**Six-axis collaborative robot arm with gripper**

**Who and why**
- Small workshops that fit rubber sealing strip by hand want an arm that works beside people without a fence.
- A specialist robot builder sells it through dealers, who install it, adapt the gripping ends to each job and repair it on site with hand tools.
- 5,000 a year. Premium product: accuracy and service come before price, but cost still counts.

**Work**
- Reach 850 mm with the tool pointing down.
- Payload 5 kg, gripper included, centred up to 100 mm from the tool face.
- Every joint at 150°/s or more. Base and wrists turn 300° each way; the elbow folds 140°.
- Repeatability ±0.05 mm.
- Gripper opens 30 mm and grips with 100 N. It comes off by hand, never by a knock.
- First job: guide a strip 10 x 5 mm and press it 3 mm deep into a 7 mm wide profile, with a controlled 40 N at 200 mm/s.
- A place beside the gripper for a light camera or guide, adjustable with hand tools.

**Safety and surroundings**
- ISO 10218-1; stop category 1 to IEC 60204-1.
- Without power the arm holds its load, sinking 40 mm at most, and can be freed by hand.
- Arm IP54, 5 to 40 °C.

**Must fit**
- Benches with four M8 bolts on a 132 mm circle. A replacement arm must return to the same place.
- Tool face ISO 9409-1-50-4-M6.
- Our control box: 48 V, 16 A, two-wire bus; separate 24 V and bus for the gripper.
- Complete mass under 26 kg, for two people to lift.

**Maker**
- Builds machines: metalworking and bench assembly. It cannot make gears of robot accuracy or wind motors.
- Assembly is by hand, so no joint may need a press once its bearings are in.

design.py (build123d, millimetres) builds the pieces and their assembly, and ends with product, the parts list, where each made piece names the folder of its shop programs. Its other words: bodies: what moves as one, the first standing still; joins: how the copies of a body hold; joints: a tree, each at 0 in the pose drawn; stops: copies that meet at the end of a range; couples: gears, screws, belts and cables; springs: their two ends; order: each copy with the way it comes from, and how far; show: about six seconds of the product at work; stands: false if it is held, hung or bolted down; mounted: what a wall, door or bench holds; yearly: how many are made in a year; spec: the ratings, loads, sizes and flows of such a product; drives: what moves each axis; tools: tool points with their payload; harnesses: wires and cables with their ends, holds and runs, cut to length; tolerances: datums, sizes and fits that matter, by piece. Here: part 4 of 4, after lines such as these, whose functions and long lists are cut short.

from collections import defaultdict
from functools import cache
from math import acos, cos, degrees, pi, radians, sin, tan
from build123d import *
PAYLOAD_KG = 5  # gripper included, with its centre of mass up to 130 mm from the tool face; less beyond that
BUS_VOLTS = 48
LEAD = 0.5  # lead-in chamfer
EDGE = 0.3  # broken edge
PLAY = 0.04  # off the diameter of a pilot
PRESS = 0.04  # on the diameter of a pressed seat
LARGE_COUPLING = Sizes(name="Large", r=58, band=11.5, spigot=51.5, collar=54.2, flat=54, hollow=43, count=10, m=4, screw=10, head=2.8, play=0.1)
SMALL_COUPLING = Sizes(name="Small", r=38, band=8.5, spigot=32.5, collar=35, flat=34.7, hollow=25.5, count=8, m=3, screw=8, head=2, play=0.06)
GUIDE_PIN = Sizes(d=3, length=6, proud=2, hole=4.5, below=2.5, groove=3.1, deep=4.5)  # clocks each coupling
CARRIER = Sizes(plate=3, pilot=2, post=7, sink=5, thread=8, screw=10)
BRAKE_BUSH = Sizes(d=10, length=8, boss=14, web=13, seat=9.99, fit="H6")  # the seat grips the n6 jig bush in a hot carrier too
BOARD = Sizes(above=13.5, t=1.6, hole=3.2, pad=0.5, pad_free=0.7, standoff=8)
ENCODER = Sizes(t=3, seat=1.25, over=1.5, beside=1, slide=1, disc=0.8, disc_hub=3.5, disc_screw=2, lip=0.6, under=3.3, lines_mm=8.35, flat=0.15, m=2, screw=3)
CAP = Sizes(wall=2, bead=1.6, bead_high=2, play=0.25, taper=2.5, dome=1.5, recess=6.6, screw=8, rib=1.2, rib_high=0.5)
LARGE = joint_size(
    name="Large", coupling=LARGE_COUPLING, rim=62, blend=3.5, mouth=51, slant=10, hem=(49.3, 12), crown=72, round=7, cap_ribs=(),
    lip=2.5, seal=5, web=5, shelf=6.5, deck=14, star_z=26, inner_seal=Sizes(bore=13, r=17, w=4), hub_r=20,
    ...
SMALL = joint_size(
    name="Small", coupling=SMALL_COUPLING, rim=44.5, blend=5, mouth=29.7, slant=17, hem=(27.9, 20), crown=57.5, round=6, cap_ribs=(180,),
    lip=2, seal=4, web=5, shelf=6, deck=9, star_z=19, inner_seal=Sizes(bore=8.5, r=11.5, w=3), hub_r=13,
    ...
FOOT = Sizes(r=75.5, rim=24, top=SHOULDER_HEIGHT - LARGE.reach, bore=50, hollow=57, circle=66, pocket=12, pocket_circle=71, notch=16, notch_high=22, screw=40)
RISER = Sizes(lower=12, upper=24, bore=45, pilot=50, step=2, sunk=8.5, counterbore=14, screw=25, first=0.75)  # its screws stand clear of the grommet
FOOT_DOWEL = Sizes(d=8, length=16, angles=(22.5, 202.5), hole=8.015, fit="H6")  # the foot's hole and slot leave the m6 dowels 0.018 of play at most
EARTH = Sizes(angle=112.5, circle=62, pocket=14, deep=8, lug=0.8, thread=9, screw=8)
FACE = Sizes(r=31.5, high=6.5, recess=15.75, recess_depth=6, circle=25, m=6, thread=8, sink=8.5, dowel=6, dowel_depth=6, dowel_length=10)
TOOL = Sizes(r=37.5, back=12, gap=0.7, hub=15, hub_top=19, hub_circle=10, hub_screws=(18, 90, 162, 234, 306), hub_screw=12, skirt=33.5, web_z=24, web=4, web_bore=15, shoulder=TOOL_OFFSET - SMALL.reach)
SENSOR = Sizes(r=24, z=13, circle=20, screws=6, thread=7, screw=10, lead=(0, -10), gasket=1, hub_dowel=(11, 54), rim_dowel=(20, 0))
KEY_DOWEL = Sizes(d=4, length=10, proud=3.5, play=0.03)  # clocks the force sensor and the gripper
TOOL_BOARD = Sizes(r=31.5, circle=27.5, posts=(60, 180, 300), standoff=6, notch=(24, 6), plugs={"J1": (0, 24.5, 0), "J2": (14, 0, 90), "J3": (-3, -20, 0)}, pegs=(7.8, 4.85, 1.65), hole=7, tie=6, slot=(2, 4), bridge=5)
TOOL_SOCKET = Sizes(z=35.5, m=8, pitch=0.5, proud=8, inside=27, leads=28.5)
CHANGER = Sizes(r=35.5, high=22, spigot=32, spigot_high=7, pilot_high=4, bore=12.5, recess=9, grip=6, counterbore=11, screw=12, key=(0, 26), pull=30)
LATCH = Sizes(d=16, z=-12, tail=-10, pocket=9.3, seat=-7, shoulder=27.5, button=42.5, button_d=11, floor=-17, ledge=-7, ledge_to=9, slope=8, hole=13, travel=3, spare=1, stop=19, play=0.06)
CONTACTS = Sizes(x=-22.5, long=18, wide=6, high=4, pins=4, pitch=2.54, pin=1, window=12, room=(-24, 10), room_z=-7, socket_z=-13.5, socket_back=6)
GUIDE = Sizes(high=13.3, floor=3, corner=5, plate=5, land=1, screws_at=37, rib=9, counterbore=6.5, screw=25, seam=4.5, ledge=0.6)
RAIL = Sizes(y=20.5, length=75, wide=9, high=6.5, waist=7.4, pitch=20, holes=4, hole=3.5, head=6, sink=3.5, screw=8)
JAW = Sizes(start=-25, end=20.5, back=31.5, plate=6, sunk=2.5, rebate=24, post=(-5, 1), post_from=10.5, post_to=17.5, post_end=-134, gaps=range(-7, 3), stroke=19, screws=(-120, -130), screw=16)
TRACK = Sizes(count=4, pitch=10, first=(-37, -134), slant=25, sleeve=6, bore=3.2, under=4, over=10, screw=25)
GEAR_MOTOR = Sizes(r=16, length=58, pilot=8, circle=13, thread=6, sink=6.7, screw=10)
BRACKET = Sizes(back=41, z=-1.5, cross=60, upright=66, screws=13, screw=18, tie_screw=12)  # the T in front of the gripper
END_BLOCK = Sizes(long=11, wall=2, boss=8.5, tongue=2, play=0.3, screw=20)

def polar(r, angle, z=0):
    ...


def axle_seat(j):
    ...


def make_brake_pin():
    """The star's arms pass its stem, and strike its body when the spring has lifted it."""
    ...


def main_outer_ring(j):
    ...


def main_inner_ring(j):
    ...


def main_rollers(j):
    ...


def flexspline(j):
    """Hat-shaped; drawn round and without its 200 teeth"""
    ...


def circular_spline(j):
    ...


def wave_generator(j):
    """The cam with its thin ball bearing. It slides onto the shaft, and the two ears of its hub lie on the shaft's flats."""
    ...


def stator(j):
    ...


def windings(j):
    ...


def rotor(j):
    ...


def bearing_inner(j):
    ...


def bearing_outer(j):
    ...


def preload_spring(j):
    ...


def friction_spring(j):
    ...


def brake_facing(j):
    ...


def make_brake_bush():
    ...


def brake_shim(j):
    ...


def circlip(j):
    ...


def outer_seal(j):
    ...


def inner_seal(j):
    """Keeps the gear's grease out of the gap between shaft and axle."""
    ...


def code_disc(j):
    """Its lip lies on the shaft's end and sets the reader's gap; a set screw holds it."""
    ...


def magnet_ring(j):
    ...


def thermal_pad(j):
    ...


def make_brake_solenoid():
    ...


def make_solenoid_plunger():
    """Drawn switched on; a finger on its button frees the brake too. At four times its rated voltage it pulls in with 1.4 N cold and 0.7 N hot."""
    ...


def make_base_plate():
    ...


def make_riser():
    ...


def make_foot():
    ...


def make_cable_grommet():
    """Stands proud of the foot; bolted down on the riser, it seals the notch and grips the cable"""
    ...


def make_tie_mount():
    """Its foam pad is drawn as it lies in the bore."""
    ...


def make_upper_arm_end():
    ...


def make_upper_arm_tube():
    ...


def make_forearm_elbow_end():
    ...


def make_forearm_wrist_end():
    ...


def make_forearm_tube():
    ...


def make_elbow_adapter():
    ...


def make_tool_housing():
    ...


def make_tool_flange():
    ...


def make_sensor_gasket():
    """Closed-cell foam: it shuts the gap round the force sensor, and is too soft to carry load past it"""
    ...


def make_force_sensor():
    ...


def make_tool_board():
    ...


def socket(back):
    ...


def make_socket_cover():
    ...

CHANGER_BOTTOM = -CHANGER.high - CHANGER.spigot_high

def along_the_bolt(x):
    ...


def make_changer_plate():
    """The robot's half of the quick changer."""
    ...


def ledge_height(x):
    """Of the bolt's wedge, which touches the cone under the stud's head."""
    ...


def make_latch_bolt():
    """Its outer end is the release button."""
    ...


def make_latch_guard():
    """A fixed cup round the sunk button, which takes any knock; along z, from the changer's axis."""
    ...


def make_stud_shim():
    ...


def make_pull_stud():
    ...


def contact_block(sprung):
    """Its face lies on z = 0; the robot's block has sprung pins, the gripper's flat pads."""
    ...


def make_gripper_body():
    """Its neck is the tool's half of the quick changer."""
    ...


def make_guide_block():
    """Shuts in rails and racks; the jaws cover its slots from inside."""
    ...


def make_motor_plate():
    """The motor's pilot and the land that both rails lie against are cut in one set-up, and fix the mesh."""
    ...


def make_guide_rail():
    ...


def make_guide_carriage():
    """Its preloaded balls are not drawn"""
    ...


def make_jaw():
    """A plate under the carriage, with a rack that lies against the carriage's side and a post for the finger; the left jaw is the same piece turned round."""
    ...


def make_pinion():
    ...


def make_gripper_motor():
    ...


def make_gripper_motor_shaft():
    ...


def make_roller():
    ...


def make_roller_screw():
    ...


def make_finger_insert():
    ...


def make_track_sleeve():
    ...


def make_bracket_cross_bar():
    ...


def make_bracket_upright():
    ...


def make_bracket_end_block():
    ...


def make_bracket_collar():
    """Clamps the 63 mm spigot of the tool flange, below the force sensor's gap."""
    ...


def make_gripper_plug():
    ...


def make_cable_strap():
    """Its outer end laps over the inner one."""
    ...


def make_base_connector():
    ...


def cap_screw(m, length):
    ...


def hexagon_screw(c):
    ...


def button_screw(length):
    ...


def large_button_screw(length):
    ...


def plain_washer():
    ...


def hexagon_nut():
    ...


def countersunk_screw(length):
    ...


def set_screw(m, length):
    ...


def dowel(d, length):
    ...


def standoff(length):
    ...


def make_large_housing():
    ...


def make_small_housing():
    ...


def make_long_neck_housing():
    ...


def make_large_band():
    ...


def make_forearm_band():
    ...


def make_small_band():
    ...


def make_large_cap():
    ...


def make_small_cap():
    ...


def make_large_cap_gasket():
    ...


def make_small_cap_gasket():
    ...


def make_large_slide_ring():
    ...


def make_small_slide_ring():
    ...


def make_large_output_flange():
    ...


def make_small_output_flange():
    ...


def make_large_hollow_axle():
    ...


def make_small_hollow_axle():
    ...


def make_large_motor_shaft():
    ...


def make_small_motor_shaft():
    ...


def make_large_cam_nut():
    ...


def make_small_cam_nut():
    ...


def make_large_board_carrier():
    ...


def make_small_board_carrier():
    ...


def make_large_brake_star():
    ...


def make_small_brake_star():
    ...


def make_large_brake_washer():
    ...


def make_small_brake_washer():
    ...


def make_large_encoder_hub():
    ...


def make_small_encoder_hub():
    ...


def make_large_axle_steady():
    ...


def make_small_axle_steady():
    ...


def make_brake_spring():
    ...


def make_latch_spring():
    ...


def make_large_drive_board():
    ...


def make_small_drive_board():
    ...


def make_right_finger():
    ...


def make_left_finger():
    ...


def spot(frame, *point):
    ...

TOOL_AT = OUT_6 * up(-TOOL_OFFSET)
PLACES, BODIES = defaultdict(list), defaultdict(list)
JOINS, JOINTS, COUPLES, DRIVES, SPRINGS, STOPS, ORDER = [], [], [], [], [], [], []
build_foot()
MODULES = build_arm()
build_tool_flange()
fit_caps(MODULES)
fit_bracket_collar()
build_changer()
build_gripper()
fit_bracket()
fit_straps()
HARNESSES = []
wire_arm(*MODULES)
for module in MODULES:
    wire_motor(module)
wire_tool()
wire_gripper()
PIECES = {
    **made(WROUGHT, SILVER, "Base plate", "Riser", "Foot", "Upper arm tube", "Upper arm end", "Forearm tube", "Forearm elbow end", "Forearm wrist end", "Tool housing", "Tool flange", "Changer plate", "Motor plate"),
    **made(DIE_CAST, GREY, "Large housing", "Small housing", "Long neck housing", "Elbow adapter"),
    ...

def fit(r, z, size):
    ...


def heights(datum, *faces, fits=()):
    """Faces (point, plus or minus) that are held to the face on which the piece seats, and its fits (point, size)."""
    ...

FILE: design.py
def joint_tolerances(j, *housings):
    """The lengths that set the bearings' preload, the brake's spring and the optical reader's gap, and the seat that holds the brake's bush."""
    deck, shoulder, abutment = (0, -j.stator_r - j.sleeve / 2, j.deck), j.abut / 2 - j.bearing_r, -j.shaft_r - j.abut / 2
    return {
        **{name: heights(deck, ((0, shoulder, j.front_z), 0.03)) for name in housings},
        f"{j.name} board carrier": heights(deck, ((0, shoulder, j.rear_top), 0.03), (polar(j.post_circle - 2.5, j.posts[0], j.board_z), 0.1),
                                           fits=[(polar(j.pin_circle, j.pin_angle, j.bush_z + BRAKE_BUSH.length / 2), BRAKE_BUSH.fit)]),
        f"{j.name} motor shaft": heights((0, abutment, j.front_z + j.bearing_w), ((0, abutment, j.rear_z), 0.03), ((0, -j.end_r - EDGE, j.washer_z), 0.05),
                                         ((0, -j.clip_groove - 0.2, j.clip_z + j.clip), 0.05), ((0, -(j.shaft_bore + j.end_r) / 2, j.shaft_top), 0.1))}


TOLERANCES = {
    **joint_tolerances(LARGE, "Large housing"),
    **joint_tolerances(SMALL, "Small housing", "Long neck housing"),
    "Changer plate": {"general": "ISO 2768-mK", "datums": [[0, -(CHANGER.spigot + CHANGER.r) / 2, -CHANGER.high]], "features": [
        {"at": [0, PLAY / 2 - CHANGER.spigot, CHANGER_BOTTOM + CHANGER.spigot_high / 2], "size": "h7"}, {"at": [LATCH.shoulder, LATCH.d / 2, LATCH.z], "size": "H7", "position": 0.06}]},
    "Latch bolt": heights((0, (LATCH.d - LATCH.play) / 2, LATCH.stop), (spot(along_the_bolt(0).inverse(), LATCH.seat, 0, ledge_height(LATCH.seat)), 0.03)),
    "Gripper body": fit(CHANGER.spigot, CHANGER_BOTTOM + CHANGER.spigot_high / 2, "H7"),
    "Foot": {"general": "ISO 2768-mK", "features": [
        {"at": list(polar(FOOT.circle - half - FOOT_DOWEL.hole / 2, angle, FOOT_DOWEL.length / 4)), "size": FOOT_DOWEL.fit} for angle, half in zip(FOOT_DOWEL.angles, (0, LEAD / 2))]},
    "Tool flange": {"general": "ISO 2768-mK", "features": [  # ISO 9409-1
        {"at": [0, -FACE.r, FACE.high / 2], "size": "h8"}, {"at": [0, -FACE.recess, FACE.high / 2], "size": "H7"},
        {"at": [FACE.circle, -FACE.dowel / 2, FACE.dowel_depth / 2], "size": "H7"}]},
    **{f"{j.name} output flange": fit(axle_seat(j), (j.axle_z + j.recess_z) / 2, "H7") for j in (LARGE, SMALL)},
    **{f"{j.name} hollow axle": fit(axle_seat(j) + PRESS / 2, (j.axle_z + j.recess_z) / 2, "js7") for j in (LARGE, SMALL)}}


def copies(name, piece):
    return [place * piece for place in PLACES[name]]


if __name__ == "__main__":
    assembly = Compound(children=[
        *copies("Base plate", make_base_plate()),  # Base plate
        *copies("Riser", make_riser()),  # Riser
        *copies("Foot", make_foot()),  # Foot
        *copies("Cable grommet", make_cable_grommet()),  # Cable grommet
        *copies("Large housing", make_large_housing()),  # Large housing
        *copies("Small housing", make_small_housing()),  # Small housing
        *copies("Long neck housing", make_long_neck_housing()),  # Long neck housing
        *copies("Upper arm tube", make_upper_arm_tube()),  # Upper arm tube
        *copies("Upper arm end", make_upper_arm_end()),  # Upper arm end
        *copies("Elbow adapter", make_elbow_adapter()),  # Elbow adapter
        *copies("Forearm tube", make_forearm_tube()),  # Forearm tube
        *copies("Forearm elbow end", make_forearm_elbow_end()),  # Forearm elbow end
        *copies("Forearm wrist end", make_forearm_wrist_end()),  # Forearm wrist end
        *copies("Large band", make_large_band()),  # Large band
        *copies("Forearm band", make_forearm_band()),  # Forearm band
        *copies("Small band", make_small_band()),  # Small band
        *copies("Large cap", make_large_cap()),  # Large cap
        *copies("Large cap gasket", make_large_cap_gasket()),  # Large cap gasket
        *copies("Large slide ring", make_large_slide_ring()),  # Large slide ring
        *copies("Large output flange", make_large_output_flange()),  # Large output flange
        *copies("Large hollow axle", make_large_hollow_axle()),  # Large hollow axle
        *copies("Large motor shaft", make_large_motor_shaft()),  # Large motor shaft
        *copies("Large cam nut", make_large_cam_nut()),  # Large cam nut
        *copies("Large board carrier", make_large_board_carrier()),  # Large board carrier
        *copies("Large brake star", make_large_brake_star()),  # Large brake star
        *copies("Large brake washer", make_large_brake_washer()),  # Large brake washer
        *copies("Large encoder hub", make_large_encoder_hub()),  # Large encoder hub
        *copies("Large axle steady", make_large_axle_steady()),  # Large axle steady
        *copies("Large drive board", make_large_drive_board()),  # Large drive board
        *copies("Large flexspline", flexspline(LARGE)),  # Large flexspline
        *copies("Large circular spline", circular_spline(LARGE)),  # Large circular spline
        *copies("Large wave generator", wave_generator(LARGE)),  # Large wave generator
        *copies("Large main bearing outer ring", main_outer_ring(LARGE)),  # Large main bearing outer ring
        *copies("Large main bearing rollers", main_rollers(LARGE)),  # Large main bearing rollers
        *copies("Large main bearing inner ring", main_inner_ring(LARGE)),  # Large main bearing inner ring
        *copies("Large stator", stator(LARGE)),  # Large stator
        *copies("Large stator windings", windings(LARGE)),  # Large stator windings
        *copies("Large rotor", rotor(LARGE)),  # Large rotor
        *copies("Large shaft bearing inner ring", bearing_inner(LARGE)),  # Large shaft bearing inner ring
        *copies("Large shaft bearing outer ring", bearing_outer(LARGE)),  # Large shaft bearing outer ring
        *copies("Large axle bearing inner ring", bearing_inner(LARGE.steady)),  # Large axle bearing inner ring
        *copies("Large axle bearing outer ring", bearing_outer(LARGE.steady)),  # Large axle bearing outer ring
        *copies("Large preload spring", preload_spring(LARGE)),  # Large preload spring
        *copies("Large friction spring", friction_spring(LARGE)),  # Large friction spring
        *copies("Large brake facing", brake_facing(LARGE)),  # Large brake facing
        *copies("Large brake shim", brake_shim(LARGE)),  # Large brake shim
        *copies("Large circlip", circlip(LARGE)),  # Large circlip
        *copies("Large lip seal", outer_seal(LARGE)),  # Large lip seal
        *copies("Large inner lip seal", inner_seal(LARGE)),  # Large inner lip seal
        *copies("Large motor encoder disc", code_disc(LARGE)),  # Large motor encoder disc
        *copies("Large output encoder ring", magnet_ring(LARGE)),  # Large output encoder ring
        *copies("Large thermal pad", thermal_pad(LARGE)),  # Large thermal pad
        *copies("Long standoff", standoff(LARGE.standoff)),  # Long standoff
        *copies("Large coupling screw", hexagon_screw(LARGE_COUPLING)),  # Large coupling screw
        *copies("Large gear screw", cap_screw(LARGE_COUPLING.m, LARGE.gear_screw)),  # Large gear screw
        *copies("Large output screw", cap_screw(LARGE_COUPLING.m, LARGE.output_screw)),  # Large output screw
        *copies("Small cap", make_small_cap()),  # Small cap
        *copies("Small cap gasket", make_small_cap_gasket()),  # Small cap gasket
        *copies("Small slide ring", make_small_slide_ring()),  # Small slide ring
        *copies("Small output flange", make_small_output_flange()),  # Small output flange
        *copies("Small hollow axle", make_small_hollow_axle()),  # Small hollow axle
        *copies("Small motor shaft", make_small_motor_shaft()),  # Small motor shaft
        *copies("Small cam nut", make_small_cam_nut()),  # Small cam nut
        *copies("Small board carrier", make_small_board_carrier()),  # Small board carrier
        *copies("Small brake star", make_small_brake_star()),  # Small brake star
        *copies("Small brake washer", make_small_brake_washer()),  # Small brake washer
        *copies("Small encoder hub", make_small_encoder_hub()),  # Small encoder hub
        *copies("Small axle steady", make_small_axle_steady()),  # Small axle steady
        *copies("Small drive board", make_small_drive_board()),  # Small drive board
        *copies("Small flexspline", flexspline(SMALL)),  # Small flexspline
        *copies("Small circular spline", circular_spline(SMALL)),  # Small circular spline
        *copies("Small wave generator", wave_generator(SMALL)),  # Small wave generator
        *copies("Small main bearing outer ring", main_outer_ring(SMALL)),  # Small main bearing outer ring
        *copies("Small main bearing rollers", main_rollers(SMALL)),  # Small main bearing rollers
        *copies("Small main bearing inner ring", main_inner_ring(SMALL)),  # Small main bearing inner ring
        *copies("Small stator", stator(SMALL)),  # Small stator
        *copies("Small stator windings", windings(SMALL)),  # Small stator windings
        *copies("Small rotor", rotor(SMALL)),  # Small rotor
        *copies("Small shaft bearing inner ring", bearing_inner(SMALL)),  # Small shaft bearing inner ring
        *copies("Small shaft bearing outer ring", bearing_outer(SMALL)),  # Small shaft bearing outer ring
        *copies("Small axle bearing inner ring", bearing_inner(SMALL.steady)),  # Small axle bearing inner ring
        *copies("Small axle bearing outer ring", bearing_outer(SMALL.steady)),  # Small axle bearing outer ring
        *copies("Small preload spring", preload_spring(SMALL)),  # Small preload spring
        *copies("Small friction spring", friction_spring(SMALL)),  # Small friction spring
        *copies("Small brake facing", brake_facing(SMALL)),  # Small brake facing
        *copies("Small brake shim", brake_shim(SMALL)),  # Small brake shim
        *copies("Small circlip", circlip(SMALL)),  # Small circlip
        *copies("Small lip seal", outer_seal(SMALL)),  # Small lip seal
        *copies("Small inner lip seal", inner_seal(SMALL)),  # Small inner lip seal
        *copies("Small motor encoder disc", code_disc(SMALL)),  # Small motor encoder disc
        *copies("Small output encoder ring", magnet_ring(SMALL)),  # Small output encoder ring
        *copies("Small thermal pad", thermal_pad(SMALL)),  # Small thermal pad
        *copies("Short standoff", standoff(BOARD.standoff)),  # Short standoff
        *copies("Small coupling screw", hexagon_screw(SMALL_COUPLING)),  # Small coupling screw
        *copies("Small gear screw", cap_screw(SMALL_COUPLING.m, SMALL.gear_screw)),  # Small gear screw
        *copies("Small output screw", cap_screw(SMALL_COUPLING.m, SMALL.output_screw)),  # Small output screw
        *copies("Brake pin", make_brake_pin()),  # Brake pin
        *copies("Brake bush", make_brake_bush()),  # Brake bush
        *copies("Brake spring", make_brake_spring()),  # Brake spring
        *copies("Brake solenoid", make_brake_solenoid()),  # Brake solenoid
        *copies("Solenoid plunger", make_solenoid_plunger()),  # Solenoid plunger
        *copies("Tool housing", make_tool_housing()),  # Tool housing
        *copies("Tool flange", make_tool_flange()),  # Tool flange
        *copies("Sensor gasket", make_sensor_gasket()),  # Sensor gasket
        *copies("Force sensor", make_force_sensor()),  # Force sensor
        *copies("Tool board", make_tool_board()),  # Tool board
        *copies("Tool socket", socket(TOOL.r - TOOL_SOCKET.inside)),  # Tool socket
        *copies("Socket cover", make_socket_cover()),  # Socket cover
        *copies("Changer plate", make_changer_plate()),  # Changer plate
        *copies("Latch bolt", make_latch_bolt()),  # Latch bolt
        *copies("Latch spring", make_latch_spring()),  # Latch spring
        *copies("Latch guard", make_latch_guard()),  # Latch guard
        *copies("Stud shim", make_stud_shim()),  # Stud shim
        *copies("Pull stud", make_pull_stud()),  # Pull stud
        *copies("Changer socket", socket(CONTACTS.socket_back)),  # Changer socket
        *copies("Spring contacts", contact_block(True)),  # Spring contacts
        *copies("Contact pads", contact_block(False)),  # Contact pads
        *copies("Gripper body", make_gripper_body()),  # Gripper body
        *copies("Guide block", make_guide_block()),  # Guide block
        *copies("Motor plate", make_motor_plate()),  # Motor plate
        *copies("Guide rail", make_guide_rail()),  # Guide rail
        *copies("Guide carriage", make_guide_carriage()),  # Guide carriage
        *copies("Jaw", make_jaw()),  # Jaw
        *copies("Pinion", make_pinion()),  # Pinion
        *copies("Gripper motor", make_gripper_motor()),  # Gripper motor
        *copies("Gripper motor shaft", make_gripper_motor_shaft()),  # Gripper motor shaft
        *copies("Right finger", make_right_finger()),  # Right finger
        *copies("Left finger", make_left_finger()),  # Left finger
        *copies("Track sleeve", make_track_sleeve()),  # Track sleeve
        *copies("Track stud", button_screw(TRACK.screw)),  # Track stud
        *copies("Track washer", plain_washer()),  # Track washer
        *copies("Track nut", hexagon_nut()),  # Track nut
        *copies("Bracket collar", make_bracket_collar()),  # Bracket collar
        *copies("Bracket cross bar", make_bracket_cross_bar()),  # Bracket cross bar
        *copies("Bracket upright", make_bracket_upright()),  # Bracket upright
        *copies("Bracket end block", make_bracket_end_block()),  # Bracket end block
        *copies("Bracket screw", cap_screw(3, BRACKET.screw)),  # Bracket screw
        *copies("Upright screw", large_button_screw(BRACKET.tie_screw)),  # Upright screw
        *copies("End block screw", large_button_screw(END_BLOCK.screw)),  # End block screw
        *copies("Roller", make_roller()),  # Roller
        *copies("Roller screw", make_roller_screw()),  # Roller screw
        *copies("Finger insert", make_finger_insert()),  # Finger insert
        *copies("Gripper plug", make_gripper_plug()),  # Gripper plug
        *copies("Cable strap", make_cable_strap()),  # Cable strap
        *copies("Tie mount", make_tie_mount()),  # Tie mount
        *copies("Base connector", make_base_connector()),  # Base connector
        *copies("Tool board standoff", standoff(TOOL_BOARD.standoff)),  # Tool board standoff
        *copies("Riser screw", cap_screw(8, RISER.screw)),  # Riser screw
        *copies("Foot screw", cap_screw(8, FOOT.screw)),  # Foot screw
        *copies("Changer screw", cap_screw(6, CHANGER.screw)),  # Changer screw
        *copies("Sensor hub screw", cap_screw(4, TOOL.hub_screw)),  # Sensor hub screw
        *copies("Sensor rim screw", cap_screw(4, SENSOR.screw)),  # Sensor rim screw
        *copies("Carrier screw", cap_screw(3, CARRIER.screw)),  # Carrier screw
        *copies("Finger screw", cap_screw(3, JAW.screw)),  # Finger screw
        *copies("Rail screw", cap_screw(3, RAIL.screw)),  # Rail screw
        *copies("Guide screw", cap_screw(3, GUIDE.screw)),  # Guide screw
        *copies("Cover screw", button_screw(CAP.screw)),  # Cover screw
        *copies("Plate screw", button_screw(CARRIER.screw)),  # Plate screw
        *copies("Earth screw", cap_screw(4, EARTH.screw)),  # Earth screw
        *copies("Encoder set screw", set_screw(ENCODER.m, ENCODER.screw)),  # Encoder set screw
        *copies("Short screw", button_screw(6)),  # Short screw
        *copies("Grease screw", button_screw(4)),  # Grease screw
        *copies("Motor screw", countersunk_screw(GEAR_MOTOR.screw)),  # Motor screw
        *copies("Foot dowel", dowel(FOOT_DOWEL.d, FOOT_DOWEL.length)),  # Foot dowel
        *copies("Changer dowel", dowel(FACE.dowel, FACE.dowel_length)),  # Changer dowel
        *copies("Key dowel", dowel(KEY_DOWEL.d, KEY_DOWEL.length)),  # Key dowel
        *copies("Guide pin", dowel(GUIDE_PIN.d, GUIDE_PIN.length)),  # Guide pin
    ])

product = {
    "name": "Six-axis collaborative robot arm with gripper",
    "yearly": 5000,
    "pieces": PIECES,
    "bodies": BODIES,
    "joins": JOINS,
    "joints": JOINTS,
    "couples": COUPLES,
    "stops": STOPS,
    "springs": SPRINGS,
    "drives": DRIVES,
    "tools": [{"on": "Tool flange-1", "at": spot(TOOL_AT, 0, 0, 0), "payload_kg": PAYLOAD_KG}],
    "harnesses": HARNESSES,
    "order": ORDER,
    "tolerances": TOLERANCES,
    "stands": False,
    "mounted": ["Base plate-1"],
    "spec": {"grams": 23100, "volts": BUS_VOLTS, "watts": 200, "ip": 54},  # 20.6 kg for the arm with its whole cable, and an estimated 2.5 kg for gripper and riser; IP54 is the arm's
    "show": [
        {"move": {"base": -60, "shoulder": 40, "elbow": -50, "wrist 1": 10, "wrist 2": 30, "wrist 3": 45, "grip": JAW.stroke}, "seconds": 1.5},
        {"move": {"shoulder": 62, "elbow": -38, "wrist 1": -24, "wrist 2": 0}, "seconds": 0.9},
        {"move": {"grip": 0}, "seconds": 0.4},
        {"move": {"base": -30, "shoulder": 25, "elbow": -25, "wrist 1": 0, "wrist 3": -30}, "seconds": 1},
        {"move": {"shoulder": 35, "elbow": -8, "wrist 1": -27}, "seconds": 0.6},
        {"move": {"base": 35, "wrist 3": 35, "roller": 1440}, "seconds": 1.5},
        {"move": {"base": 0, "shoulder": 0, "elbow": 0, "wrist 1": 0, "wrist 3": 0}, "seconds": 1}],
}
